**Hand-over after the visit to our body-shop dealer**

The dealer's customers swap welding guns and grippers on one robot many times a shift. They need the tool-side plate for our 300 kg cam-lock robot tool changer, with 20 signal contacts. Plates are bought singly, so any plate must couple to any robot half, one way round only. We expect 400 a year. It is a premium product: accuracy and life come before price.

Targets:
- 300 kg payload; 2,205 N m in bending and in twist; repeats within 0.025 mm either way.
- At most 4 kg, 275 mm across without the connector and 65 mm from tool to coupling face; connector within 175 mm of the centre.
- 20 lines of 3 A at 24 V; 0 to 60 °C, dust, some splashes.
- A stuck cam can be pushed back with a screwdriver. Worn contacts and wiring are changed without soldering.

Fixed by the robot half, in mm from the coupling face's centre:
- The cam carrier is 90 across and enters 56. Three cams, at 30°, 150° and 270°, are 24 wide and swing out to radius 60, down to depth 38. Each pulls with up to 20 kN under a surface rounded to about radius 6, centred at radius 53, depth 12.5.
- Two taper pins, 49 long, at (±99, 32); parallel root 20 g6, 6.5 long.
- Contact pads in staggered rows of 4, 5, 4, 5, 4 (two unused), 3.55 by 3.05 apart, centred at (0, −83). They lie 4.5 behind the face, on a 22 island in a well 30 across and 9 deep.

Fixed by the tools:
- Tapped M12 holes at (±60, 63), (±78, 16), (±28, −95); reamed 10 holes at (±92, 64), 14 deep.
- Our three add-on modules sit between the cams, 10.5 above the tool, no nearer than 48 to a cam's centre line or 57 to the centre.
- Cable plug: MIL-DTL-5015, 24-28, pins.

We machine, grind, fabricate and assemble in-house; moulders, foundries, forges, platers and electrical wholesalers are close by.

## Design

## What the cams and taper pins must carry

**Bending.** The plate tips over the far corners of two lobes, 98 mm from the centre. The lock points then have levers of 151, 72 and 72 mm. The worst carries 2,205,000 × 151 / (151² + 2 × 72²) = 10.0 kN. A third of the tool's weight adds 1.0 kN, so regular use asks for 11 kN; I reckon with 12 kN. A cam may pull with 20 kN, and the brief doesn't call that rare, so the parts must last at 20 kN.

**Twist.** The taper pins are 198 mm apart: 2,205 / 0.198 = 11.1 kN each.

## Three lobes instead of a disc

A full ring 248 mm across, 58.5 mm high and open to 92 mm would weigh 6.8 kg in aluminium. It would also leave no room for the modules. I keep full height only on three lobes, 94 mm wide, along the cam lines. Between them lie a 4.5 mm flange and module ledges at 10.5 mm.

The height of 58.5 mm keeps the 56 mm carrier off the tool. The diameter follows from the bush seats, which reach 117.5 mm from the centre and leave 6.5 mm of rim.

| Choice | Taken | Alternative and why it loses |
|---|---|---|
| Body | 7075-T6, cut from solid | Steel: the 3.2 kg housing becomes 9.0 kg. Cast aluminium: I estimate about 270 MPa beside the lock pins at 20 kN, beyond its yield. Steel seats would take that stress, but their anchorage still pulls on the body, and common casting alloys have about half the strength of 7075-T6 |
| Lock surface | Three cross pins | A steel ring, radius 45.5 to 65 mm and 20 mm thick, adds about 0.7 kg less 0.24 kg for the pins. That exceeds the mass reserve. Its screws would carry the pull too, but the steel seats asked for in the last table need anchoring just the same |
| Pin length | 94 mm, the lobe's width | 60 mm ends 30 mm from the middle, only 3 mm past the thin wall described below; 94 mm reaches 20 mm past it |
| Wiring | Plug under the contact block | Wires soldered to the contacts cannot be changed without soldering |

## The 1.5 mm wall beside each lock pin

The carrier needs an opening with flats at 45.5 mm. The pin's axis is fixed at 53 mm and its radius at about 6 mm, so 53 − 6 − 45.5 = 1.5 mm remains. I cannot thicken this wall, so I spare it.

The pin is 11.99 mm in diameter at its ends and 11.83 mm in the middle. It reaches full size 31 mm from the middle, beyond the thinnest wall, which ends at 27 mm. As the pin bends, it beds along the cheeks instead of pressing on the bore mouths.

If each reaction acts 5 mm inside its cheek, the pin sees 10,000 × (17.5 − 6) = 115,000 N mm. Divided by 163 mm³, that is about 710 MPa, a load for hardened alloy steel. The pin's fatigue life at this stress has still to be worked out and tested.

An M5 set screw stands in a groove of the pin. It is backed off a quarter turn, 0.2 mm, so it keeps the pin without taking the cam's pull. A nylon patch on its thread holds it there: plain and loose, it could shake out, free the pin and let the tool drop. The bore runs right through, so a worn pin can be pushed out.

## Locating without play or a split web

Hardened bushes take the taper pins. The pin's root bears on 5.3 mm of straight bore: 11,136 / (20 × 5.3) = 105 MPa. Bare aluminium would wear there.

Only 2.9 mm of metal separates a bush seat from the next bolt counterbore, so the press fit is light, 0.014 to 0.036 mm. A shoulder and a set screw hold the bush as well. Both bushes lie at y = 32, so the halves couple one way only.

## Holding the tool and freeing a cam

Six M12 screws sit in counterbores 17.5 mm deep, below the coupling face. In bending about the worst axis, one takes 2,205,000 × √((60 / 20,936)² + (68 / 26,329)²) = 8.5 kN plus 0.5 kN of weight. A grade 8.8 screw's proof load is about 49 kN. Twist must be held by friction, 2,205,000 / 531 = 4.15 kN at each screw, as the flattened dowel's narrow lands are no stop for it. The tightening torque for both loads is not yet worked out. Two 10 mm dowels stand 12 mm into the tool.

Left at m6, the dowels could be 0.015 mm too thick for the tool's reamed holes, and the span of the plate's own holes may be 0.05 mm off. Their tool ends are therefore ground to f7, which leaves at least 0.013 mm of play in an H7 hole. The left one is also flattened to two lands 0.75 mm wide, square to the line between the dowels. It can shift by 0.078 mm along that line, as 0.75 × 0.078 + 0.078² stays below 5² − 4.9935² = 0.065 mm². The round dowel adds 0.006 mm. Of these 0.084 mm the plate's holes may use 0.05 mm, and m6 dowels lying loose in them, held by retaining compound, another 0.009 mm. That leaves 0.025 mm for the tool's own span. The price is that a tool bolted on afresh can sit up to 0.022 mm to one side at the dowels. It can also be turned by up to 0.043 / 184, which makes 0.12 mm half a metre away.

A 10 mm hole leads to each cam. Two run straight out along their lobes. The wire well blocks the third, so it comes in at an angle from the left bay and passes the well with 2.9 mm of metal between.

## Twenty lines through a corner

Spring probes meet the pads, stand 6.5 mm proud and have 3 mm of stroke. The pads push them in 2 mm, where each gives 0.6 + 0.4 × 2 = 1.4 N, or 28 N in all. A collar 8 mm high shields them.

The probes push into sockets, whose posts carry a 22 mm plug with crimp contacts. Wires of 0.5 mm² run down a 24 mm well, over a hump of slack and through a 32 mm way to the receptacle. The slack lets the plug rise above the coupling face. A 10 mm spacer moves the solder cups outward; without it their sleeves would run into the hump.

O-rings seal the contact block and spacer, and a gasket seals the receptacle. Probes, sockets, plug contacts, receptacle, dowels, screws and O-rings are bought. We grind the dowels' tool ends ourselves.

## How each piece is made at 400 plates a year

| Piece | Material | Process | What it asks of the shape |
|---|---|---|---|
| Housing | 7075-T6 | Turned disc, milled on both faces, drilled from the sides, hard anodised | Cam pocket corners of R6; fits and threads masked |
| Lock pin | 42CrMo4 | Turned, induction-hardened, profile-ground | Both ends alike |
| Locating bush | 100Cr6 | Turned, hardened, ground | Mouth ground with the bore |
| Insulator, plug body | PPSU | Turned from rod, drilled, reamed | Round outside, parallel holes |
| Spacer | Acetal | Milled from plate | Recess and holes from one side |
| Gasket | NBR | Die-cut | Flat, one thickness |

Moulds for the plastic pieces would be slow to pay back at this volume. The bush seats, insulator seat and coupling face are finished in one clamping, because they set how the halves meet.

## Assembly and service

1. Press in the bushes and fit their screws.
2. Push in the lock pins, fit their screws, then press in the dowels. A slotted punch keeps the flattened one's lands square to the line between them.
3. Make and test the harness on the bench.
4. Fit spacer and gasket, pass the plug through the wire way and up the well, and screw on the receptacle.
5. Start the insulator's dog-point screw. Plug on the contact block above the face, lower it over the dog and drive the screw home.
6. Push in the probes, test the lines and couple the plate to a reference robot half.

A worn probe pulls out from above. Contact block and harness each change without soldering.

## Check against the brief

| Target | Verdict |
|---|---|
| 300 kg, 2,205 N m bending | To be tested. I estimate about 160 MPa in the thin wall at 12 kN, roughly the alloy's fatigue strength, so there is no reserve; the 270 MPa at 20 kN would break it in time. Steel seats let into the lobes must take the pins in place of this wall. Their size and anchorage, and the fatigue life of seats and pins at 20 kN, have to be worked out and tested, and the seats draw on the 0.3 kg left below 4 kg |
| 2,205 N m twist | To be tested; 105 MPa in the bush bore. The tool screws' tightening must be set first |
| Repeats within 0.025 mm | To be tested; the loosest fit allows 0.018 mm at the centre |
| Any plate on any robot half | Missed at the worst limits. Two seats, each 0.015 mm off, and two bores, each 0.005 mm off in their bushes, change the span by 0.04 mm, while the tightest fits absorb 0.003 mm. Hence the reference coupling. That proves only one pairing, so one bush's bore must be made longer along the line between the bushes; how much, what it adds to the 0.018 mm above and to the 105 MPa in the bore, and what keeps that bush from turning have to be worked out |
| One way round | Met, both bushes lie 32 mm to the same side of the centre |
| 4 kg | To be weighed with the steel seats in; 3.7 kg without them |
| 275 mm across; 65 mm high | Met, 248 mm and 58.5 mm |
| Connector within 175 mm | Met, 155.3 mm |
| 20 lines of 3 A at 24 V, 60 °C | To be tested with all lines loaded |
| Dust and splashes | To be tested |
| Freeing a stuck cam | Two cams have a straight way in: the holes lie 29.5 mm below the face, and the cams reach down to 38 mm. That a push frees them is to be tested. The front one is pushed at 60° to its lobe, which is to be tested too; missed there when a module fills the left bay, so that bay stays empty for now, which costs one of the three modules. Question to the buyer: can the left bay's module get a screwdriver passage in line with the hole? |
| Contacts and wiring without soldering | Met; the spare harness comes ready soldered |
| Robot half, tool, module and cable fits | To be tested. The nominal sizes fit, and at the worst limits the dowels still enter H7 holes whose span is up to 0.025 mm off. For 0 and 60 °C the fits have to be worked out from the materials of robot half and tool, which I must ask the buyer |
| Life at many swaps a shift | Not shown. The buyer must say how many swaps a plate should last; wear of bushes, lock pins and probes is then tested over that number |
| Premium price level | Not costed |

The model that follows still lacks the pin seats and the longer bush bore. No plate goes out before both are in, and the left bay stays empty until its module has the screwdriver passage.

design.py (build123d, millimetres) builds the pieces and their assembly, and ends with product, the parts list, where each made piece names the folder of its shop programs. Its other words: bodies: what moves as one, the first standing still; joins: how the copies of a body hold; joints: a tree, each at 0 in the pose drawn; stops: copies that meet at the end of a range; springs: their two ends; cables: drawn only; order: each copy with the way it comes from, and how far; show: about six seconds of the product at work; stands: false if it is held, hung or bolted down; mounted: what a wall, door or bench holds; part_of: the larger machine; carries: the load of its use; yearly: how many are made in a year; spec: the ratings, loads, sizes and flows of such a product; tools: tool points with their payload; tolerances: datums, sizes and fits that matter, by piece.

FILE: design.py
"""Tool-side plate of a 300 kg cam-lock robot tool changer, with 20 signal contacts."""
from itertools import accumulate
from math import asin, atan2, cos, degrees, dist, radians, sin, sqrt, tan

from build123d import *


# Housing. Heights count from the tool face; on a lobe, u runs outward and v across it.
PLATE_D, HEIGHT, FLANGE_T = 248, 58.5, 4.5
RIGHT, LEFT, FRONT = LOBES = (30, 150, 270)
BAY_TURN = 60  # from a lobe's centre line to the next bay's
LOBE_W, LOBE_ROOT_R = 94, 12
FLAT_U = 120  # connector flat on the front lobe
LEAD_IN = 0.4

# Opening for the robot half's cam carrier, and the three cam pockets
OPENING_U, OPENING_W, SCALLOP_R, BULGE_R = 45.5, 78, 12, 10
POCKET_U, POCKET_W, POCKET_DEPTH, POCKET_R = 65, 25, 39, 6
RELEASE_D, RELEASE_Z = 10, 29  # one to each pocket: a screwdriver pushes the cam back through it
FRONT_RELEASE_U = 60  # the front pocket's hole aims here, at the cam's nose, from the left bay and past the wire well

# Module seats, alike in the three bays
LEDGE_Z, LEDGE_W = 10.5, 6.5
PAD_U, PAD_W, PAD_BLEND_R = 94, 14, 16
APEX_PAD_R, APEX_BLEND_R = 67.5, 12
MODULE_SCREW, APEX_SCREW_R = (102, 56), 64
MODULE_DOWEL, MODULE_DOWEL_D = (93.5, 52.5), 5
MODULE_DOWEL_DEPTH = 6
FLOOR_HOLE_R, FLOOR_HOLE_D = 85, 11

# Threads: diameter and pitch
M3, M4, M5, M6 = 3, 4, 5, 6
PITCH = {M3: 0.5, M4: 0.7, M5: 0.8, M6: 1}
THREAD_MOUTH = 0.25

# Tool face: six holes and counterbores for the user's JIS B 1176 M12 socket screws, and two hardened ISO 8735 dowels
BOLTS = [(side * x, y) for x, y in ((60, 63), (78, 16), (28, -95)) for side in (1, -1)]
BOLT_D, COUNTERBORE_D, COUNTERBORE_DEPTH = 14, 20, 17.5
DOWELS = [(side * 92, 64) for side in (1, -1)]
DOWEL_D, DOWEL_L, DOWEL_OUT = 10, 32, 12
DOWEL_PRESS = 0.01  # the mean size of m6 over its reamed hole: light, as 7075 bears little lasting tension across its grain
DOWEL_HOLE_DEPTH, DOWEL_THREAD_L = DOWEL_L - DOWEL_OUT, 10  # pressed onto the hole's floor, drawn out by its thread
DOWEL_GROUND_L, DOWEL_PLAY = DOWEL_OUT + LEAD_IN, 0.02  # the tool end is ground to f7, on average this much below DOWEL_D
# Outline to which one dowel's tool end is flattened: it leaves two lands 0.75 wide, and so frees the span
DOWEL_FLATS = [(0, -5.2), (4, -2.8), (4, 2.8), (0, 5.2), (-4, 2.8), (-4, -2.8)]

# Lock pins, under which the cams pull. Both ends are alike.
PIN_D, PIN_U, PIN_Z, PIN_SCREW_V = 12, 53, 46, 23
PIN_L = LOBE_W  # a flat pusher drives the pin in until it stops on the lobe's side
PIN_PLAY, PIN_CHAMFER, PIN_SCREW_L = 0.01, 1, 6
# The middle is ground PIN_RELIEF thinner and rises to full size at PIN_LAND_V, so that the bending pin
# beds along its cheeks and not on the bores' mouths, where the wall is thin
PIN_RELIEF, PIN_LAND_V = 0.16, 31
PIN_SCREW_LIFT = PITCH[M5] / 4  # run down and backed off a quarter turn, the screw keeps the pin and takes none of the cam's pull
GROOVE_W, GROOVE_DEPTH, GROOVE_FLANK = 4, 1, 45  # seat of a set screw's tip in pins and bushes

# Bushes for the robot half's taper pins: a pin's tapered nose finds the rounded mouth, and its parallel root, 20 g6, locates in the straight bore
BUSH_X, BUSH_Y = 99, 32
BUSHES = {RIGHT: (BUSH_X, BUSH_Y), LEFT: (-BUSH_X, BUSH_Y)}
BUSH_D, BUSH_BORE, BUSH_L, BUSH_MOUTH_R, BUSH_EDGE, BUSH_SUNK = 27, 20, 18, 1, 0.2, 0.2
BUSH_PRESS, BUSH_LEAD = 0.025, 1.2  # light, for the thin web beside the seat, and still tight at 60 C; shoulder and set screw hold the bush
BUSH_GROUND_BORE = BUSH_BORE + 0.01  # closes to size as the bush is pressed in
BUSH_SEAT_FIT, BUSH_FIT, BUSH_BORE_FIT = "JS6", "js5", "H5"  # seat and bush lie evenly about their sizes, so that every pair is tight
TAPER_PIN_ROOM_D = 22  # also lets a drift reach the bush
BUSH_SCREW_Z, BUSH_SCREW_L = HEIGHT - BUSH_SUNK - BUSH_L / 2, 6

# Teaching marks: (lobe, u of the inner end's centre, v), and the notch down the connector flat
MARKS = ((RIGHT, 114, 0), (LEFT, 107.5, 40))
MARK_W, MARK_DEPTH, NOTCH_DEPTH = 2, 1, 2
NOTCH_L = 5

# Contact block: 22 places in five staggered rows, near row first; the last two stay empty
CONTACT_U, INSULATOR_D, COLLAR_BORE, COLLAR_H, COLLAR_R = 83, 28, 23, 8, 1
CONTACT_ROWS, CONTACT_PITCH, CONTACT_ROW_PITCH, SIGNALS = (4, 5, 4, 5, 4), 3.55, 3.05, 20
INSULATOR_L, INSULATOR_PLAY, SOCKET_HOLE_D = 17, 0.1, 2
SPARE_HOLE_DEPTH = 5  # the empty places are blind, so that the wire well stays shut
SEAL_BORE, SEAL_GROOVE_D, SEAL_GROOVE_W, SEAL_Z = 25, 25.6, 2, -4  # O-ring round the insulator, squeezed 20%
# The dog point of an ISO 4028 M4 set screw is the insulator's key: it guides it down by a keyway, then enters a hole and locks it
KEY_Z, KEY_W, KEYWAY_DEPTH, KEY_HOLE_DEPTH = 48.5, 2.5, 1, 1.8
DOG_D, DOG_L = KEY_W - 0.05, 2
KEY_SCREW_L, KEY_ACCESS_D, KEY_ACCESS_DEPTH = 12, 4.5, 14
WELL_D, WELL_FLOOR_Z, WIRE_WAY_D = 24, 9, 32

# Spring probes and their sockets; heights count from the insulator's floor
TIP_D, TIP_L, TIP_Z, STEM_D, BARREL_D, BARREL_Z = 1.4, 1.5, 6.5, 0.9, 1.7, 2
STROKE = TIP_Z - TIP_L - BARREL_Z
BARREL_L, BARREL_BORE, BARREL_END, PISTON_L, PROBE_PLAY = 16, 1.4, 0.5, 3.5, 0.06
SPRING_D, SPRING_WIRE = 1.3, 0.2  # 30 coils, free length 13: 0.6 N at rest and 1.8 N pushed home
SPRING_L = BARREL_L - 2 * BARREL_END - PISTON_L
SPRING_Z = BARREL_Z - BARREL_L + BARREL_END
SOCKET_PRESS, SOCKET_RIM_D, SOCKET_RIM_H = 0.08, 2.3, 0.3
BARB_ZS, BARB_L = (-2, -5), 2  # two barbs, SOCKET_PRESS over the hole, hold a socket while its probe or plug is pulled
PROBE_GRIP = 0.02  # a socket's spring dimples, as a tight bore
POST_D, POST_L = 1, 5  # a socket's tail, for a size 20 contact

# Harness: a plug with crimp contacts on the sockets' posts, and wires to the receptacle's solder cups.
# The plug passes gasket, spacer, wire way and well. It has no holes under the two empty places, so it goes on one way only.
PLUG_D, PLUG_L, PLUG_CONTACT_L = 22, 8, 7.5
PLUG_BACK = -INSULATOR_L - PLUG_L
CUP_D, CUP_BORE, CUP_L, SLEEVE_D, SLEEVE_L = 1.8, 1.4, 3, 2.3, 4.5
WIRE_D, WIRE_BEND_R, WIRE_LAYER = 1.3, 4, 1.4  # 0.5 mm2 in ETFE
SLACK_LOW_Z, SLACK_HIGH_Z = 19, 26.5  # centres of the two bends in which the wires' slack lies

# Receptacle: MIL-DTL-5015 shell 24 with a 1 1/2-18 UNEF thread, insert 24-28, key at the bottom
OUTLET_Z = 23
SHELL_FLANGE, SHELL_FLANGE_T, SHELL_FLANGE_R, SHELL_HOLES, SHELL_HOLE_D = 44.5, 3, 4.5, 34.9, 3.7
SHELL_D, SHELL_L, SHELL_NECK_L = 36, 21, 4
SHELL_THREAD_D, SHELL_PITCH, SHELL_TURNS = 38.1, 25.4 / 18, 11
SHELL_BORE, SHELL_REAR_D, SHELL_REAR_L, SHELL_KEY_W, SHELL_KEY_H = 33.5, 34.9, 8, 3, 1.4
INSERT_D, INSERT_FRONT = 30, 19
OUTLET_ROWS, OUTLET_PITCH = (4, 5, 6, 5, 4), 4.8
WIRED_ROWS = OUTLET_ROWS[:-1]
OUTLET_CONTACT_D, OUTLET_CONTACT_BORE, OUTLET_CONTACT_DEPTH, OUTLET_TAIL = 2.8, 1.6, 12, 2  # size 16
SPACER_W, SPACER_H, SPACER_T, SPACER_CORNER = 50, 45, 10, 5
SPACER_BORE, SCREW_HOLE_D = 35.5, 3.4
ORING_BORE, ORING_CORD, ORING_SEAT_DEPTH = 37, 1.5, 1.15
ORING_SEAT_D = ORING_BORE + 2 * ORING_CORD
GASKET_W, GASKET_T, GASKET_R, GASKET_SQUEEZE = 47, 1.5, 6, 0.25
SCREW_L, SCREW_NECK_D, SCREW_NECK_L = 20, 2.6, 1.2
WASHER_D, WASHER_BORE, WASHER_T = 5.5, 2.8, 0.4  # captive on the screw's neck
HEAD_D, HEAD_H, HEAD_KEY = 5.5, 3, 2.5
SCREW_THREAD_DEPTH, SCREW_DRILL_DEPTH = 9, 11
SHELL_SEAT = SPACER_T + GASKET_T - GASKET_SQUEEZE

# Any plate couples to any robot half: diameters of the position zones, from the coupling face and the bush seats
BUSH_ZONE, BUSH_BORE_ZONE, DOWEL_ZONE, PIN_ZONE, INSULATOR_ZONE = 0.03, 0.01, 0.05, 0.1, 0.05
OPENING_BAND = 0.05  # either way, on the flats beside the lock pins' bores

DRILL_POINT = 118
UP = (Align.CENTER, Align.CENTER, Align.MIN)
DOWN = (Align.CENTER, Align.CENTER, Align.MAX)


def on_lobe(lobe, u, v=0):
    """x and y of the place u, v on a lobe."""
    place = Vector(u, v).rotate(Axis.Z, lobe)
    return place.X, place.Y


def staggered(rows, pitch, row_pitch):
    """A centred field of places, row by row from the lowest."""
    return [((k - (count - 1) / 2) * pitch, (row - (len(rows) - 1) / 2) * row_pitch)
            for row, count in enumerate(rows) for k in range(count)]


def facing_out(lobe, xy, z):
    """A plane at xy and z whose normal points outward along a lobe, and whose y is up."""
    return Plane((*xy, z), x_dir=on_lobe(lobe, 0, 1), z_dir=on_lobe(lobe, 1))


def root_u(v):
    """u at which a line v from a lobe's centre line meets its twin of the next lobe."""
    return v / tan(radians(BAY_TURN))


def point_length(d):
    """Length of a drill's point."""
    return d / 2 / tan(radians(DRILL_POINT / 2))


LEDGE_V, PAD_V = LOBE_W / 2 + LEDGE_W, LOBE_W / 2 + PAD_W
PAD_BLEND_U = PAD_U - sqrt(PAD_BLEND_R ** 2 - (PAD_BLEND_R - PAD_V + LEDGE_V) ** 2)
APEX_PAD_U = 2 * (APEX_PAD_R - LEDGE_V * sin(radians(BAY_TURN)))
MODULE_SCREWS = [place for lobe in LOBES for place in (on_lobe(lobe, MODULE_SCREW[0], -MODULE_SCREW[1]),
                                                       on_lobe(lobe, *MODULE_SCREW), on_lobe(lobe + BAY_TURN, APEX_SCREW_R))]
MODULE_DOWELS = [on_lobe(lobe, MODULE_DOWEL[0], side * MODULE_DOWEL[1]) for lobe in LOBES for side in (-1, 1)]
FLOOR_HOLES = [on_lobe(lobe + BAY_TURN, FLOOR_HOLE_R) for lobe in LOBES]
PIN_SCREWS = [on_lobe(lobe, PIN_U, PIN_SCREW_V) for lobe in LOBES]
PIN_AXES = [Plane((*on_lobe(lobe, PIN_U), PIN_Z), x_dir=(0, 0, 1), z_dir=on_lobe(lobe, 0, 1)) for lobe in LOBES]
BUSH_SCREW_AXES = [facing_out(lobe, place, BUSH_SCREW_Z) for lobe, place in BUSHES.items()]
CONTACT_PLACES = staggered(CONTACT_ROWS, CONTACT_PITCH, CONTACT_ROW_PITCH)
OUTLET_PLACES = staggered(OUTLET_ROWS, OUTLET_PITCH, OUTLET_PITCH)
OUTLET_SCREWS = [(x * SHELL_HOLES / 2, y * SHELL_HOLES / 2) for x, y in ((1, 1), (-1, 1), (-1, -1), (1, -1))]
OUTLET_FACE = facing_out(FRONT, (0, -FLAT_U), OUTLET_Z)
KEY_FACE = facing_out(FRONT, (0, -FLAT_U), KEY_Z)
INSULATOR_R = (INSULATOR_D - INSULATOR_PLAY) / 2
INSULATOR_SIDE = facing_out(FRONT, (0, -INSULATOR_R), KEY_Z - HEIGHT)
RELEASE_AXES = [*[facing_out(lobe, on_lobe(lobe, POCKET_U), RELEASE_Z) for lobe in BUSHES],
                facing_out(FRONT - BAY_TURN, (0, -FRONT_RELEASE_U), RELEASE_Z)]
PIN_R = (PIN_D - PIN_PLAY) / 2
PIN_WAIST_R, PIN_GROOVE_R = PIN_R - PIN_RELIEF / 2, PIN_R - PIN_RELIEF / 4


def nearest_centre(vertices, count):
    """The corners nearest the plate's centre, the nearest first."""
    return vertices.sort_by(lambda corner: corner.X ** 2 + corner.Y ** 2)[:count]


def drilled(d, depth):
    """A blind hole with its drill point, from z = 0 down."""
    with BuildPart(mode=Mode.PRIVATE) as hole:
        with BuildSketch(Plane.XZ):
            Polygon((0, 0), (0, -depth - point_length(d)), (d / 2, -depth), (d / 2, 0), align=None)
        revolve(axis=Axis.Z)
    return hole.part


def screw_groove(r, z, beyond=0):
    """Corners of a set screw's groove in a turned profile, rising along z; its flanks may run on beyond r."""
    half = GROOVE_W / 2 + (GROOVE_DEPTH + beyond) / tan(radians(GROOVE_FLANK))
    return [(r + beyond, z - half), (r - GROOVE_DEPTH, z - GROOVE_W / 2), (r - GROOVE_DEPTH, z + GROOVE_W / 2), (r + beyond, z + half)]


def make_housing():
    rim, face = PLATE_D / 2, Plane.XY.offset(HEIGHT)
    outward = (Align.MIN, Align.CENTER)
    module_dowel_hole = drilled(MODULE_DOWEL_D, MODULE_DOWEL_DEPTH)
    screw_pilot = drilled(M3 - PITCH[M3], SCREW_DRILL_DEPTH)
    with BuildSketch() as ledge:
        with BuildLine():
            side = Polyline((PAD_BLEND_U, LEDGE_V), (APEX_PAD_U, LEDGE_V), on_lobe(BAY_TURN, APEX_PAD_R), (0, 0),
                            (rim, 0), (rim, PAD_V), (PAD_U, PAD_V))
            RadiusArc(side @ 1, side @ 0, PAD_BLEND_R)
        make_face()
        mirror(about=Plane.XZ)
    with BuildPart() as housing:
        # Flange, module ledges and lobes, trimmed to the rim and the connector flat
        Cylinder(rim + 1, FLANGE_T, align=UP)
        with BuildSketch() as ledges:
            with PolarLocations(0, len(LOBES), RIGHT):
                add(ledge.sketch)
            fillet(nearest_centre(ledges.vertices(), 6), APEX_BLEND_R)
        extrude(amount=LEDGE_Z)
        with BuildSketch() as lobes:
            with PolarLocations(0, len(LOBES), RIGHT):
                Rectangle(rim + 1, LOBE_W, align=outward)
            fillet(nearest_centre(lobes.vertices(), 3), LOBE_ROOT_R)
        extrude(amount=HEIGHT)
        Cylinder(rim, HEIGHT, rotation=(0, 0, FRONT), align=UP, mode=Mode.INTERSECT)
        split(bisect_by=OUTLET_FACE, keep=Keep.BOTTOM)

        # Central opening, cam pockets and emergency release holes
        with BuildSketch() as opening:
            with PolarLocations(0, len(LOBES), RIGHT):
                Rectangle(OPENING_U, OPENING_W, align=outward)
            fillet(nearest_centre(opening.vertices(), 9)[3:], SCALLOP_R)
            fillet(nearest_centre(opening.vertices(), 3), BULGE_R)
        extrude(amount=HEIGHT, mode=Mode.SUBTRACT)
        with BuildSketch(face):
            with PolarLocations(0, len(LOBES), RIGHT):
                RectangleRounded(POCKET_U, POCKET_W, POCKET_R, align=outward)
        extrude(amount=-POCKET_DEPTH, mode=Mode.SUBTRACT)
        with Locations(*RELEASE_AXES):
            Cylinder(RELEASE_D / 2, rim, align=UP, mode=Mode.SUBTRACT)

        # Lock pin bores, through each lobe, and their set screws
        with Locations(*[axis.offset(LOBE_W / 2) for axis in PIN_AXES]):
            CounterSinkHole(PIN_D / 2, PIN_D / 2 + LEAD_IN, LOBE_W, 90)
        with Locations(face), Locations(*PIN_SCREWS):
            CounterSinkHole(M5 / 2, M5 / 2 + THREAD_MOUTH, HEIGHT - PIN_Z, 90)

        # Bush seats and their set screws
        with Locations(face), Locations(*BUSHES.values()):
            CounterSinkHole(BUSH_D / 2, BUSH_D / 2 + LEAD_IN, BUSH_L + BUSH_SUNK, 90)
            Hole(TAPER_PIN_ROOM_D / 2)
        with Locations(*BUSH_SCREW_AXES):
            Cylinder(M5 / 2, BUSH_D, align=UP, mode=Mode.SUBTRACT)

        # Mounting bolts and dowels
        with Locations(face), Locations(*BOLTS):
            CounterBoreHole(BOLT_D / 2, COUNTERBORE_D / 2, COUNTERBORE_DEPTH)
        with Locations(*[Plane(place, z_dir=(0, 0, -1)) for place in DOWELS]):
            CounterSinkHole(DOWEL_D / 2, DOWEL_D / 2 + LEAD_IN, DOWEL_HOLE_DEPTH, 90)

        # Module screws and dowel holes, and the hole in each bay's floor
        with Locations(Plane.XY.offset(LEDGE_Z)), Locations(*MODULE_SCREWS):
            CounterSinkHole(M5 / 2, M5 / 2 + THREAD_MOUTH, LEDGE_Z, 90)
        with Locations(Plane.XY.offset(LEDGE_Z)), Locations(*MODULE_DOWELS):
            add(module_dowel_hole, mode=Mode.SUBTRACT)
        with Locations(Plane.XY.offset(FLANGE_T)), Locations(*FLOOR_HOLES):
            CounterSinkHole(FLOOR_HOLE_D / 2, FLOOR_HOLE_D / 2 + LEAD_IN, FLANGE_T, 90)

        # Insulator seat, wire way, and the threads in the connector flat
        with Locations((0, -CONTACT_U, HEIGHT)):
            CounterSinkHole(INSULATOR_D / 2, INSULATOR_D / 2 + LEAD_IN, INSULATOR_L, 90)
            Hole(WELL_D / 2, HEIGHT - WELL_FLOOR_Z)
        with Locations(OUTLET_FACE):
            CounterSinkHole(WIRE_WAY_D / 2, WIRE_WAY_D / 2 + LEAD_IN, FLAT_U - CONTACT_U, 90)
            with Locations(*OUTLET_SCREWS):
                CounterSinkHole(M3 / 2, M3 / 2 + THREAD_MOUTH, SCREW_THREAD_DEPTH, 90)
                add(screw_pilot, mode=Mode.SUBTRACT)
        with Locations(KEY_FACE):
            CounterBoreHole(M4 / 2, KEY_ACCESS_D / 2, KEY_ACCESS_DEPTH, FLAT_U - CONTACT_U)

        # Teaching marks
        with BuildSketch(face):
            for lobe, u, v in MARKS:
                SlotCenterPoint(on_lobe(lobe, rim, v), on_lobe(lobe, u, v), MARK_W)
        extrude(amount=-MARK_DEPTH, mode=Mode.SUBTRACT)
        with BuildSketch(facing_out(FRONT, (0, -FLAT_U), HEIGHT)):
            SlotCenterPoint((0, 0), (0, -NOTCH_L), MARK_W)
        extrude(amount=-NOTCH_DEPTH, mode=Mode.SUBTRACT)
    return housing.part


def pin_flank(stock=0):
    """Corners (r, v) of a lock pin's ground side, from its middle to one end, with stock left on it."""
    return [(PIN_WAIST_R + stock, 0), (PIN_WAIST_R + stock, POCKET_W / 2), *screw_groove(PIN_GROOVE_R, PIN_SCREW_V, stock),
            (PIN_R + stock, PIN_LAND_V), (PIN_R + stock, PIN_L / 2)]


def make_lock_pin():
    flank = pin_flank()[1:]
    with BuildPart() as pin:
        with BuildSketch(Plane.XZ):
            Polygon((0, -PIN_L / 2), *[(r, -v) for r, v in reversed(flank)], *flank, (0, PIN_L / 2), align=None)
        revolve(axis=Axis.Z)
        rims = pin.edges().filter_by(GeomType.CIRCLE).sort_by(Axis.Z)
        chamfer([rims[0], rims[-1]], PIN_CHAMFER)
    return pin.part


def make_bush():
    r, bore = (BUSH_D + BUSH_PRESS) / 2, BUSH_GROUND_BORE / 2
    with BuildPart() as bush:
        with BuildSketch(Plane.XZ):
            Polygon((bore, 0), (r - LEAD_IN, 0), (r, BUSH_LEAD), *screw_groove(r, BUSH_L / 2), (r, BUSH_L), (bore, BUSH_L), align=None)
        revolve(axis=Axis.Z)
        fillet(bush.edges().group_by(Axis.Z)[-1].sort_by(SortBy.RADIUS)[0], BUSH_MOUTH_R)
        chamfer(bush.edges().group_by(Axis.Z)[-1].sort_by(SortBy.RADIUS)[-1], BUSH_EDGE)
    return bush.part


def make_insulator():
    """z = 0 is the floor inside the collar, level with the coupling face."""
    spare_hole = drilled(SOCKET_HOLE_D, SPARE_HOLE_DEPTH)
    with BuildPart() as insulator:
        with BuildSketch(Plane.XY.offset(-INSULATOR_L)):
            Circle(INSULATOR_R)
        extrude(amount=INSULATOR_L + COLLAR_H)
        Cylinder(COLLAR_BORE / 2, COLLAR_H, align=UP, mode=Mode.SUBTRACT)
        fillet(insulator.edges().group_by(Axis.Z)[-1], COLLAR_R)
        chamfer(insulator.edges().group_by(Axis.Z)[0], LEAD_IN)
        with BuildSketch(Plane.XY.offset(SEAL_Z - SEAL_GROOVE_W / 2)):
            Circle(INSULATOR_D / 2)
            Circle(SEAL_GROOVE_D / 2, mode=Mode.SUBTRACT)
        extrude(amount=SEAL_GROOVE_W, mode=Mode.SUBTRACT)
        with Locations(*CONTACT_PLACES[:SIGNALS]):
            Hole(SOCKET_HOLE_D / 2)
        with Locations(*CONTACT_PLACES[SIGNALS:]):
            add(spare_hole, mode=Mode.SUBTRACT)
        with BuildSketch(INSULATOR_SIDE):
            SlotCenterPoint((0, -INSULATOR_L / 2), (0, 0), KEY_W)
        extrude(amount=KEYWAY_DEPTH, both=True, mode=Mode.SUBTRACT)
        with Locations(INSULATOR_SIDE):
            Hole(KEY_W / 2, KEY_HOLE_DEPTH)
    return insulator.part


def make_plug_body():
    """z = 0 is the back, where the wires leave."""
    with BuildPart() as plug:
        Cylinder(PLUG_D / 2, PLUG_L, align=UP)
        chamfer(plug.edges().filter_by(GeomType.CIRCLE), LEAD_IN)
        with Locations(*CONTACT_PLACES[:SIGNALS]):
            Hole(SOCKET_HOLE_D / 2)
    return plug.part


def make_spacer():
    """z = 0 lies on the housing's flat."""
    with BuildPart() as spacer:
        Box(SPACER_W, SPACER_H, SPACER_T, align=UP)
        chamfer(spacer.edges().filter_by(Axis.Z), SPACER_CORNER)
        with Locations((0, 0, SPACER_T)):
            CounterSinkHole(SPACER_BORE / 2, SPACER_BORE / 2 + LEAD_IN, SPACER_T, 90)
        Cylinder(ORING_SEAT_D / 2, ORING_SEAT_DEPTH, align=UP, mode=Mode.SUBTRACT)
        with Locations(*OUTLET_SCREWS):
            Hole(SCREW_HOLE_D / 2)
    return spacer.part


def make_gasket():
    with BuildPart() as gasket:
        with BuildSketch():
            RectangleRounded(GASKET_W, SPACER_H, GASKET_R)
            Circle(SPACER_BORE / 2, mode=Mode.SUBTRACT)
            with Locations(*OUTLET_SCREWS):
                Circle(SCREW_HOLE_D / 2, mode=Mode.SUBTRACT)
        extrude(amount=GASKET_T)
    return gasket.part


def make_receptacle_shell():
    """z = 0 is the back of the flange."""
    root, crest = SHELL_D / 2, SHELL_THREAD_D / 2
    with BuildPart() as shell:
        with BuildSketch():
            RectangleRounded(SHELL_FLANGE, SHELL_FLANGE, SHELL_FLANGE_R)
            with Locations(*OUTLET_SCREWS):
                Circle(SHELL_HOLE_D / 2, mode=Mode.SUBTRACT)
        extrude(amount=SHELL_FLANGE_T)
        Cylinder(root, SHELL_FLANGE_T + SHELL_L, align=UP)
        chamfer(shell.edges().group_by(Axis.Z)[-1], LEAD_IN)
        Cylinder(SHELL_REAR_D / 2, SHELL_REAR_L, align=DOWN)
        with BuildSketch(Plane.XZ):  # the coupling thread's turns as rings
            with Locations(*[(0, SHELL_FLANGE_T + SHELL_NECK_L + (turn + 0.5) * SHELL_PITCH) for turn in range(SHELL_TURNS)]):
                Polygon((root, -SHELL_PITCH * 7 / 16), (crest, -SHELL_PITCH / 16),
                        (crest, SHELL_PITCH / 16), (root, SHELL_PITCH * 7 / 16), align=None)
        revolve(axis=Axis.Z)
        with BuildSketch(Plane.XY.offset(SHELL_FLANGE_T)):
            Circle(SHELL_BORE / 2)
            with Locations((0, -SHELL_BORE / 2)):
                Rectangle(SHELL_KEY_W, 2 * SHELL_KEY_H, mode=Mode.SUBTRACT)
        extrude(amount=SHELL_L, mode=Mode.SUBTRACT)
        Hole(INSERT_D / 2)
    return shell.part


def make_receptacle_insert():
    with BuildPart() as insert:
        with BuildSketch(Plane.XY.offset(-SHELL_REAR_L)):
            Circle(INSERT_D / 2)
            with Locations(*OUTLET_PLACES):
                Circle(OUTLET_CONTACT_D / 2, mode=Mode.SUBTRACT)
        extrude(amount=SHELL_REAR_L + INSERT_FRONT)
    return insert.part


def make_receptacle_contact():
    tail = -SHELL_REAR_L - OUTLET_TAIL
    with BuildPart() as contact:
        with Locations((0, 0, tail)):
            Cylinder(OUTLET_CONTACT_D / 2, INSERT_FRONT - tail, align=UP)
            Cylinder(CUP_D / 2, CUP_L, align=DOWN)
            Cylinder(CUP_BORE / 2, CUP_L, align=DOWN, mode=Mode.SUBTRACT)
        with Locations((0, 0, INSERT_FRONT)):
            CounterSinkHole(OUTLET_CONTACT_BORE / 2, OUTLET_CONTACT_BORE / 2 + LEAD_IN, OUTLET_CONTACT_DEPTH, 90)
    return contact.part


def barbed_body(length):
    """A contact's body, from z = 0 down, under the rim on which it is pressed home."""
    r, barb = SOCKET_HOLE_D / 2, (SOCKET_HOLE_D + SOCKET_PRESS) / 2
    with BuildPart(mode=Mode.PRIVATE) as body:
        Cylinder(r, length, align=DOWN)
        with BuildSketch(Plane.XZ):
            with Locations(*[(0, z) for z in BARB_ZS]):
                Polygon((r, -BARB_L), (barb, -BARB_L / 2), (barb, 0), (r, 0), align=None)
        revolve(axis=Axis.Z)
        Cylinder(SOCKET_RIM_D / 2, SOCKET_RIM_H, align=UP)
    return body.part


def make_probe_socket():
    body = barbed_body(INSULATOR_L)
    with BuildPart() as socket:
        add(body)
        with Locations((0, 0, BARREL_Z)):
            Hole((BARREL_D - PROBE_GRIP) / 2, BARREL_L)
        with Locations((0, 0, -INSULATOR_L)):
            Cylinder(POST_D / 2, POST_L, align=DOWN)
        chamfer(socket.edges().group_by(Axis.Z)[0], 0.3 * POST_D)
    return socket.part


def make_plug_contact():
    """The crimp barrel stands above the rim, the mouth points down."""
    body = barbed_body(PLUG_CONTACT_L)
    with BuildPart() as contact:
        add(body)
        with Locations((0, 0, SOCKET_RIM_H)):
            Cylinder(CUP_D / 2, CUP_L, align=UP)
            Cylinder(CUP_BORE / 2, CUP_L, align=UP, mode=Mode.SUBTRACT)
        with Locations(Plane((0, 0, -PLUG_CONTACT_L), z_dir=(0, 0, -1))):
            CounterSinkHole((POST_D - PROBE_GRIP) / 2, POST_D / 2 + 0.3, POST_L, 90)
    return contact.part


def make_probe_barrel():
    with BuildPart() as barrel:
        with Locations((0, 0, BARREL_Z)):
            Cylinder(BARREL_D / 2, BARREL_L, align=DOWN)
            Hole((STEM_D + PROBE_PLAY) / 2, BARREL_END)
        with Locations((0, 0, SPRING_Z)):
            Cylinder(BARREL_BORE / 2, SPRING_L + PISTON_L, align=UP, mode=Mode.SUBTRACT)
    return barrel.part


def make_probe_plunger():
    with BuildPart() as plunger:
        with Locations((0, 0, BARREL_Z - BARREL_END)):
            Cylinder((BARREL_BORE - PROBE_PLAY) / 2, PISTON_L, align=DOWN)
            Cylinder(STEM_D / 2, BARREL_END + STROKE, align=UP)
        with Locations((0, 0, TIP_Z)):
            Cylinder(TIP_D / 2, TIP_L, align=DOWN)
        fillet(plunger.edges().group_by(Axis.Z)[-1], 0.4 * TIP_D)
    return plunger.part


def ring(outside, bore, length):
    with BuildPart() as tube:
        Cylinder(outside / 2, length, align=UP)
        Hole(bore / 2)
    return tube.part


def make_probe_spring():
    return ring(SPRING_D, SPRING_D - 2 * SPRING_WIRE, SPRING_L)


def make_shrink_sleeve():
    return ring(SLEEVE_D, CUP_D, SLEEVE_L)


def make_lock_washer():
    return ring(WASHER_D, WASHER_BORE, WASHER_T)


def make_o_ring(bore):
    with BuildPart() as o_ring:
        Torus((bore + ORING_CORD) / 2, ORING_CORD / 2)
    return o_ring.part


def make_dowel(flattened=False):
    """z = 0 is the tool end."""
    with BuildPart() as dowel:
        Cylinder((DOWEL_D - DOWEL_PLAY) / 2, DOWEL_GROUND_L, align=UP)
        with Locations((0, 0, DOWEL_GROUND_L)):
            Cylinder((DOWEL_D + DOWEL_PRESS) / 2, DOWEL_L - DOWEL_GROUND_L, align=UP)
        rims = dowel.edges().filter_by(GeomType.CIRCLE).sort_by(Axis.Z)
        chamfer([rims[0], rims[-1]], DOWEL_D / 10)
        if flattened:
            with BuildSketch():
                Circle(DOWEL_D)
                Polygon(*DOWEL_FLATS, align=None, mode=Mode.SUBTRACT)
            extrude(amount=DOWEL_OUT, mode=Mode.SUBTRACT)
        Cylinder(M6 / 2, DOWEL_THREAD_L, align=UP, mode=Mode.SUBTRACT)
    return dowel.part


def make_set_screw(d, length):
    """ISO 4026, from its top face down."""
    with BuildPart() as screw:
        Cylinder(d / 2, length, align=DOWN)
        chamfer(screw.edges().group_by(Axis.Z)[0], 0.12 * d)
        with BuildSketch():
            RegularPolygon(d / 4, 6, major_radius=False)
        extrude(amount=-0.39 * length, mode=Mode.SUBTRACT)
    return screw.part


def make_key_screw():
    """ISO 4028, from its top face down: a set screw with a dog point."""
    threaded = make_set_screw(M4, KEY_SCREW_L - DOG_L)
    with BuildPart() as screw:
        add(threaded)
        with Locations((0, 0, -KEY_SCREW_L)):
            Cylinder(DOG_D / 2, DOG_L, align=UP)
        chamfer(screw.edges().group_by(Axis.Z)[0], 0.1 * DOG_L)
    return screw.part


def make_cap_screw():
    """M3 with an ISO 4762 head and a neck for its washer; z = 0 is under the head."""
    with BuildPart() as screw:
        Cylinder(HEAD_D / 2, HEAD_H, align=UP)
        Cylinder(SCREW_NECK_D / 2, SCREW_NECK_L, align=DOWN)
        with Locations((0, 0, -SCREW_NECK_L)):
            Cylinder(M3 / 2, SCREW_L - SCREW_NECK_L, align=DOWN)
        chamfer(screw.edges().group_by(Axis.Z)[0], 0.12 * M3)
        chamfer(screw.edges().group_by(Axis.Z)[-1], 0.1 * M3)
        with BuildSketch(Plane.XY.offset(HEAD_H)):
            RegularPolygon(HEAD_KEY / 2, 6, major_radius=False)
        extrude(amount=-0.55 * HEAD_H, mode=Mode.SUBTRACT)
    return screw.part


def wiring():
    """Each line's probe place, receptacle place and layer. Near probes take the upper contacts, so no wires cross."""
    probes = sorted(CONTACT_PLACES[:SIGNALS], key=lambda place: (-place[1], -abs(place[0])))
    lines = []
    for layer, count in enumerate(WIRED_ROWS):
        row = slice(len(lines), len(lines) + count)
        lines += [(probe, contact, layer) for probe, contact in zip(sorted(probes[row]), OUTLET_PLACES[row])]
    return lines


# Places in the assembly: the dowels' ends touch z = 0
PLATE = Pos(0, 0, DOWEL_OUT)
FACE_Z = DOWEL_OUT + HEIGHT
BLOCK = Pos(0, -CONTACT_U, FACE_Z)
OUTLET = PLATE * OUTLET_FACE.location
RECEPTACLE = OUTLET * Pos(0, 0, SHELL_SEAT)
PROBES = [BLOCK * Pos(*place) for place in CONTACT_PLACES[:SIGNALS]]
PLUG = BLOCK * Pos(0, 0, PLUG_BACK)
CUP_ROOT = -SHELL_REAR_L - OUTLET_TAIL


def at(place, z=0):
    return list((place * Pos(0, 0, z)).position)


def bend(centre, r, first, last):
    """Start, middle and end (u, z, heading) of a bend between two headings, in degrees above the horizontal."""
    side = r if last > first else -r
    return [(centre[0] + side * sin(radians(a)), centre[1] - side * cos(radians(a)), a) for a in (first, (first + last) / 2, last)]


def wire(probe, contact, layer):
    """From a plug contact's crimp barrel down the well, up over a hump of slack, and fanning out to the receptacle's solder cup.
    The slack lets the plug rise above the coupling face, where the contact block is plugged on or pulled off."""
    r, u, end_z = WIRE_BEND_R, CONTACT_U - probe[1], OUTLET_Z + contact[1]
    depth, cup_u = (len(WIRED_ROWS) - 1) * WIRE_LAYER, FLAT_U + SHELL_SEAT + CUP_ROOT
    low, low_r = (CONTACT_U - CONTACT_PLACES[0][1] + r, SLACK_LOW_Z), r + depth - layer * WIRE_LAYER
    high, high_r = (low[0] + 2 * r + depth, SLACK_HIGH_Z), r + layer * WIRE_LAYER
    last = (cup_u - SLEEVE_L, end_z + r)
    fall = -degrees(atan2(high[1] - last[1], last[0] - high[0]) + asin((high_r + r) / dist(high, last)))
    drop = [(u, HEIGHT + PLUG_BACK - SOCKET_RIM_H - CUP_L / 2, -90), *bend((u + r, low[1] - low_r + r), r, -90, 0)]
    fan = [*bend(low, low_r, 0, 90), *bend(high, high_r, 90, 0), *bend(high, high_r, 0, fall), *bend(last, r, fall, 0)]
    runs = [0, *accumulate(dist(a[:2], b[:2]) for a, b in zip(fan, fan[1:]))]
    shares = [0] * len(drop) + [run / runs[-1] for run in runs] + [1]
    shift, through = contact[0] - probe[0], []
    for (u, z, heading), t in zip([*drop, *fan, (cup_u - CUP_L / 2, end_z, 0)], shares):
        point = at(PLATE * Pos(probe[0] + shift * t * t * (3 - 2 * t), -u, z))
        way = Vector(6 * shift * t * (1 - t) / runs[-1], -cos(radians(heading)), sin(radians(heading))).normalized()
        if not through or dist(point, through[-1][1]) > WIRE_D / 2:
            through.append(["plate", point, list(way)])
    return {"d": WIRE_D, "finish": "white plastic", "through": through}

if __name__ == "__main__":
    lock_pin, bush, washer, sleeve, contact = make_lock_pin(), make_bush(), make_lock_washer(), make_shrink_sleeve(), make_receptacle_contact()
    socket, barrel, plunger, spring = make_probe_socket(), make_probe_barrel(), make_probe_plunger(), make_probe_spring()
    pin_screw, bush_screw, cap_screw, dowel = make_set_screw(M5, PIN_SCREW_L), make_set_screw(M5, BUSH_SCREW_L), make_cap_screw(), make_dowel()
    plug_contact = make_plug_contact()
    pin_screw_top = PIN_Z + PIN_GROOVE_R - GROOVE_DEPTH + PIN_SCREW_LIFT + PIN_SCREW_L
    bush_screw_top = (BUSH_D + BUSH_PRESS) / 2 - GROOVE_DEPTH + BUSH_SCREW_L
    key_screw_top = CONTACT_U + INSULATOR_R - KEY_HOLE_DEPTH + KEY_SCREW_L - FLAT_U
    assembly = Compound(children=[
        PLATE * make_housing(),  # Housing-1
        *[PLATE * axis.location * lock_pin for axis in PIN_AXES],  # Lock pin
        *[PLATE * Pos(*place, pin_screw_top) * pin_screw for place in PIN_SCREWS],  # Lock pin set screw
        *[PLATE * Pos(*place, HEIGHT - BUSH_SUNK - BUSH_L) * bush for place in BUSHES.values()],  # Locating bush
        *[PLATE * axis.offset(bush_screw_top).location * bush_screw for axis in BUSH_SCREW_AXES],  # Bush set screw
        Pos(*DOWELS[0]) * dowel,  # Dowel-1
        Pos(*DOWELS[1]) * make_dowel(flattened=True),  # Flattened dowel-1
        BLOCK * make_insulator(),  # Insulator-1
        BLOCK * Pos(0, 0, SEAL_Z) * make_o_ring(SEAL_BORE),  # Insulator O-ring-1
        PLATE * KEY_FACE.offset(key_screw_top).location * make_key_screw(),  # Insulator set screw-1
        *[place * socket for place in PROBES],  # Probe socket
        *[place * barrel for place in PROBES],  # Probe barrel
        *[place * Pos(0, 0, SPRING_Z) * spring for place in PROBES],  # Probe spring
        *[place * plunger for place in PROBES],  # Probe plunger
        PLUG * make_plug_body(),  # Plug body-1
        *[PLUG * Pos(*place) * Rot(180, 0, 0) * plug_contact for place in CONTACT_PLACES[:SIGNALS]],  # Plug contact
        *[RECEPTACLE * Pos(*place, CUP_ROOT - SLEEVE_L) * sleeve for place in OUTLET_PLACES[:SIGNALS]],  # Shrink sleeve
        OUTLET * Pos(0, 0, ORING_SEAT_DEPTH / 2) * make_o_ring(ORING_BORE),  # O-ring-1
        OUTLET * make_spacer(),  # Spacer-1
        OUTLET * Pos(0, 0, SPACER_T) * make_gasket(),  # Gasket-1
        RECEPTACLE * make_receptacle_shell(),  # Receptacle shell-1
        RECEPTACLE * make_receptacle_insert(),  # Receptacle insert-1
        *[RECEPTACLE * Pos(*place) * contact for place in OUTLET_PLACES],  # Receptacle contact
        *[RECEPTACLE * Pos(*place, SHELL_FLANGE_T) * washer for place in OUTLET_SCREWS],  # Lock washer
        *[RECEPTACLE * Pos(*place, SHELL_FLANGE_T + WASHER_T) * cap_screw for place in OUTLET_SCREWS],  # Receptacle screw
    ])


def copies(name, count, first=1):
    return [f"{name}-{k}" for k in range(first, first + count)]


PAYLOAD_KG, RATED_MOMENT = 300, 2205  # the moment, N m, holds for bending and for twist
WORST_PIN_PULL = 20000
LINES = range(1, SIGNALS + 1)
PROBE = "spring contact probe 1.7 x 20.5, 3 A, stroke 3, 1.8 N"
MS_RECEPTACLE = "box receptacle MS3102A24-28S, 24 solder sockets size 16, 13 A"
SCREW_WITH_WASHER = f"socket cap screw M3x{SCREW_L} with captive conical spring washer"
ABOVE, BELOW, AHEAD, BEHIND = [0, 0, 1], [0, 0, -1], [0, -1, 0], [0, 1, 0]
BUSH_SEATS = [[x, y + BUSH_D / 2, BUSH_SCREW_Z] for x, y in BUSHES.values()]
BUSH_LAND = [(BUSH_D + BUSH_PRESS) / 2, 0, BUSH_L - GROOVE_W]

product = {
    "name": "Robot tool changer, 300 kg tool plate with 20 contacts",
    "yearly": 400,
    "part_of": "robot tool changer",
    "stands": False,
    "mounted": ["Housing-1"],
    "pieces": {
        "Housing": {"folder": "housing", "material": "aluminium 7075-T6", "finish": "#776c5b anodised aluminium"},
        "Lock pin": {"folder": "lock_pin", "material": "alloy steel 42CrMo4", "finish": "steel"},
        "Locating bush": {"folder": "bush", "material": "bearing steel 100Cr6", "finish": "steel"},
        "Insulator": {"folder": "insulator", "material": "PPSU", "finish": "black plastic"},
        "Plug body": {"folder": "plug_body", "material": "PPSU", "finish": "black plastic"},
        "Spacer": {"folder": "spacer", "material": "acetal (POM)", "finish": "black plastic"},
        "Gasket": {"folder": "gasket", "material": "rubber NBR", "finish": "black rubber"},
        "Lock pin set screw": {"bought": f"set screw ISO 4026 M5x{PIN_SCREW_L} with all-round nylon patch, DIN 267-28",
                               "material": "steel", "finish": "blackened steel",
                               "threads": [{"male": True, "d": M5, "pitch": PITCH[M5], "from": [0, 0, 0], "to": [0, 0, -PIN_SCREW_L]}]},
        "Bush set screw": {"bought": f"ISO4026 M5x{BUSH_SCREW_L}"},
        "Insulator set screw": {"bought": f"dog point set screw ISO 4028 M4x{KEY_SCREW_L} with all-round nylon patch, DIN 267-28",
                                "material": "steel", "finish": "blackened steel",
                                "threads": [{"male": True, "d": M4, "pitch": PITCH[M4], "from": [0, 0, 0], "to": [0, 0, DOG_L - KEY_SCREW_L]}]},
        "Receptacle screw": {"bought": SCREW_WITH_WASHER, "material": "steel", "finish": "zinc steel",
                             "threads": [{"male": True, "d": M3, "pitch": PITCH[M3], "from": [0, 0, -SCREW_NECK_L], "to": [0, 0, -SCREW_L]}]},
        "Lock washer": {"bought": SCREW_WITH_WASHER, "material": "spring steel", "finish": "zinc steel"},
        "Dowel": {"bought": f"hardened and ground dowel pin ISO 8735 {DOWEL_D} m6 x {DOWEL_L}, tool end ground to f7",
                  "material": "hardened steel", "finish": "steel",
                  "threads": [{"male": False, "d": M6, "pitch": PITCH[M6], "from": [0, 0, 0], "to": [0, 0, DOWEL_THREAD_L]}]},
        "Flattened dowel": {"bought": f"hardened and ground dowel pin ISO 8735 {DOWEL_D} m6 x {DOWEL_L}, tool end ground to f7 and flattened",
                            "material": "hardened steel", "finish": "steel",
                            "threads": [{"male": False, "d": M6, "pitch": PITCH[M6], "from": [0, 0, 0], "to": [0, 0, DOWEL_THREAD_L]}]},
        "Insulator O-ring": {"bought": f"ORING {SEAL_BORE}x{ORING_CORD}", "material": "rubber NBR"},
        "O-ring": {"bought": f"ORING {ORING_BORE}x{ORING_CORD}", "material": "rubber NBR"},
        "Probe socket": {"bought": "probe socket 2 x 22 with barbs and a round post 1 x 5, 3 A", "material": "brass", "finish": "brass", "grams": 0.25},
        "Plug contact": {"bought": "crimp socket contact size 20 with barbs, for 0.5 mm2, 5 A", "material": "brass", "finish": "brass", "grams": 0.2},
        "Probe barrel": {"bought": PROBE, "material": "brass", "finish": "brass", "grams": 0.11},
        "Probe spring": {"bought": PROBE, "material": "spring steel", "finish": "steel", "grams": 0.03},
        "Probe plunger": {"bought": PROBE, "material": "phosphor bronze", "finish": "nickel", "grams": 0.08},
        "Shrink sleeve": {"bought": f"heat-shrink sleeve 2.4 x {SLEEVE_L}", "material": "LDPE", "finish": "black plastic", "grams": 0.01},
        "Receptacle shell": {"bought": MS_RECEPTACLE, "material": "aluminium", "finish": "#3e3f2a paint", "grams": 36},
        "Receptacle insert": {"bought": MS_RECEPTACLE, "material": "rubber CR", "finish": "black rubber", "grams": 21},
        "Receptacle contact": {"bought": MS_RECEPTACLE, "material": "brass", "finish": "silver", "grams": 1.3},
    },
    "bodies": {"plate": ["Housing-1"], **{f"plunger {k}": [f"Probe plunger-{k}"] for k in LINES}},
    # The insulator set screw goes in dry, as its dog touches the plastic: its nylon patch holds it and seals its thread
    # Bushes and dowels go in wet with retaining compound, which keeps moisture from their bare seats
    "joins": [
        *[[name, "Housing-1", "press"] for name in [*copies("Locating bush", 2), "Dowel-1", "Flattened dowel-1"]],
        *[[f"Probe socket-{k}", "Insulator-1", "press"] for k in LINES],
        *[[f"Plug contact-{k}", "Plug body-1", "press"] for k in LINES],
        *[[f"Probe barrel-{k}", f"Probe socket-{k}", "press"] for k in LINES],
        *[[f"Probe socket-{k}", f"Plug contact-{k}", "press"] for k in LINES],
        *[[f"Shrink sleeve-{k}", f"Receptacle contact-{k}", "press"] for k in LINES],
    ],
    # The plate is passive: the robot half brings cylinder and cams, and pushes the plungers in as it docks.
    "joints": [{"name": f"contact {k}", "type": "slide", "on": "plate", "moves": f"plunger {k}",
                "at": at(place, BARREL_Z), "axis": BELOW, "range": [0, STROKE]} for k, place in zip(LINES, PROBES)],
    "stops": [{"joint": f"contact {k}", "at": end, "between": [f"Probe plunger-{k}", f"Probe barrel-{k}"]}
              for k in LINES for end in (0, STROKE)],
    "springs": [{"copy": f"Probe spring-{k}", "from": ["plate", at(place, SPRING_Z)], "to": [f"plunger {k}", at(place, SPRING_Z + SPRING_L)]}
                for k, place in zip(LINES, PROBES)],
    # No supply, driver or sensor of its own: 20 lines of 3 A at 24 V come from the robot half.
    # Each runs through plunger, barrel, socket, plug contact and one wire to a receptacle contact A to V; W to Z are spare.
    "cables": [wire(*line) for line in wiring()],
    "order": [
        {"put": ["Housing-1"]},
        {"put": copies("Locating bush", 2), "from": ABOVE, "travel": 25},
        *[{"put": [f"Bush set screw-{k}"], "from": list(axis.z_dir), "travel": 15} for k, axis in enumerate(BUSH_SCREW_AXES, 1)],
        *[{"put": [f"Lock pin-{k}"], "from": list(axis.z_dir), "travel": PIN_L + 5} for k, axis in enumerate(PIN_AXES, 1)],
        {"put": copies("Lock pin set screw", 3), "from": ABOVE, "travel": 15},
        {"put": ["Dowel-1", "Flattened dowel-1"], "from": BELOW, "travel": 20},
        {"group": "sealed spacer", "steps": [{"put": ["Spacer-1"]}, {"put": ["O-ring-1"], "from": BEHIND, "travel": 10}]},
        {"put": ["@sealed spacer"], "from": AHEAD, "travel": 20},
        {"put": ["Gasket-1"], "from": AHEAD, "travel": 20},
        # The harness is crimped, soldered and tested on the bench. It goes in plug first: along the wire way, then up the well.
        {"group": "plug", "steps": [{"put": ["Plug body-1"]}, {"put": copies("Plug contact", SIGNALS), "from": BELOW, "travel": 15}]},
        {"group": "wired receptacle", "steps": [
            {"put": ["Receptacle shell-1", "Receptacle insert-1", *copies("Receptacle contact", len(OUTLET_PLACES))]},
            {"put": copies("Shrink sleeve", SIGNALS), "from": BEHIND, "travel": 10}]},
        {"put": ["@plug"], "path": [[0, 0, OUTLET_Z - HEIGHT - PLUG_BACK], [0, -65, 0]]},
        {"put": ["@wired receptacle"], "from": AHEAD, "travel": 25},
        *[{"put": [screw, washer], "from": AHEAD, "travel": 45} for screw, washer in zip(copies("Receptacle screw", 4), copies("Lock washer", 4))],
        # The contact block takes the plug above the coupling face, and goes down with it
        {"group": "contact block", "steps": [
            {"put": ["Insulator-1"]},
            {"put": ["Insulator O-ring-1"], "from": ABOVE, "travel": 20},
            {"put": copies("Probe socket", SIGNALS), "from": ABOVE, "travel": 35}]},
        {"put": ["@contact block"], "from": ABOVE, "travel": 30},
        {"put": ["Insulator set screw-1"], "from": AHEAD, "travel": 35},
        *[{"put": [f"Probe barrel-{k}", f"Probe spring-{k}", f"Probe plunger-{k}"], "from": ABOVE, "travel": 25} for k in LINES],
    ],
    "show": [{"move": {f"contact {k}": share * STROKE for k in LINES}, "seconds": seconds}
             for share, seconds in 2 * [(0.6, 0.9), (1, 0.4), (1, 0.8), (0, 0.9)]],
    "tolerances": {
        "Housing": {"general": "ISO 2768-mK", "datums": [[*on_lobe(RIGHT, CONTACT_U), HEIGHT], *BUSH_SEATS], "features": [
            *[{"at": seat, "size": BUSH_SEAT_FIT, "position": BUSH_ZONE} for seat in BUSH_SEATS],
            *[{"at": [*place, DOWEL_HOLE_DEPTH / 2], "d": DOWEL_D, "size": "H7", "position": DOWEL_ZONE} for place in DOWELS],
            *[{"at": [*on_lobe(lobe, PIN_U, side * PIN_LAND_V), PIN_Z], "d": PIN_D, "size": "H7", "position": PIN_ZONE}
              for lobe in LOBES for side in (1, -1)],
            {"at": [0, -CONTACT_U, KEY_Z], "d": INSULATOR_D, "size": "H7", "position": INSULATOR_ZONE},
            *[{"at": [*on_lobe(lobe, OPENING_U, PIN_SCREW_V), PIN_Z], "place": OPENING_BAND} for lobe in LOBES]]},
        "Locating bush": {"general": "ISO 2768-mK", "datums": [BUSH_LAND], "features": [
            {"at": BUSH_LAND, "size": BUSH_FIT},
            {"at": [BUSH_LAND[0], 0, GROOVE_W], "size": BUSH_FIT},
            {"at": [0, 0, BUSH_L / 2], "d": BUSH_GROUND_BORE, "size": BUSH_BORE_FIT, "position": BUSH_BORE_ZONE}]},
    },
    "tools": [{"on": "Housing-1", "at": at(PLATE), "payload_kg": PAYLOAD_KG}],
    "carries": [{"on": copies("Lock pin", 3), "newtons": 9.81 * PAYLOAD_KG, "way": ABOVE}],
    "spec": {
        "grams": 3500, "volts": 24, "celsius": [0, 60], "size": [PLATE_D, None, None],
        # The peak pull on the worst lock pin, and the rated twist as a couple on the bushes
        "loads": [{"on": "Lock pin-3", "newtons": WORST_PIN_PULL, "way": ABOVE, "at": at(PLATE * PIN_AXES[2].location)},
                  {"on": "Locating bush-1", "newtons": 1000 * RATED_MOMENT / (2 * BUSH_X), "way": BEHIND},
                  {"on": "Locating bush-2", "newtons": 1000 * RATED_MOMENT / (2 * BUSH_X), "way": AHEAD}],
    },
}
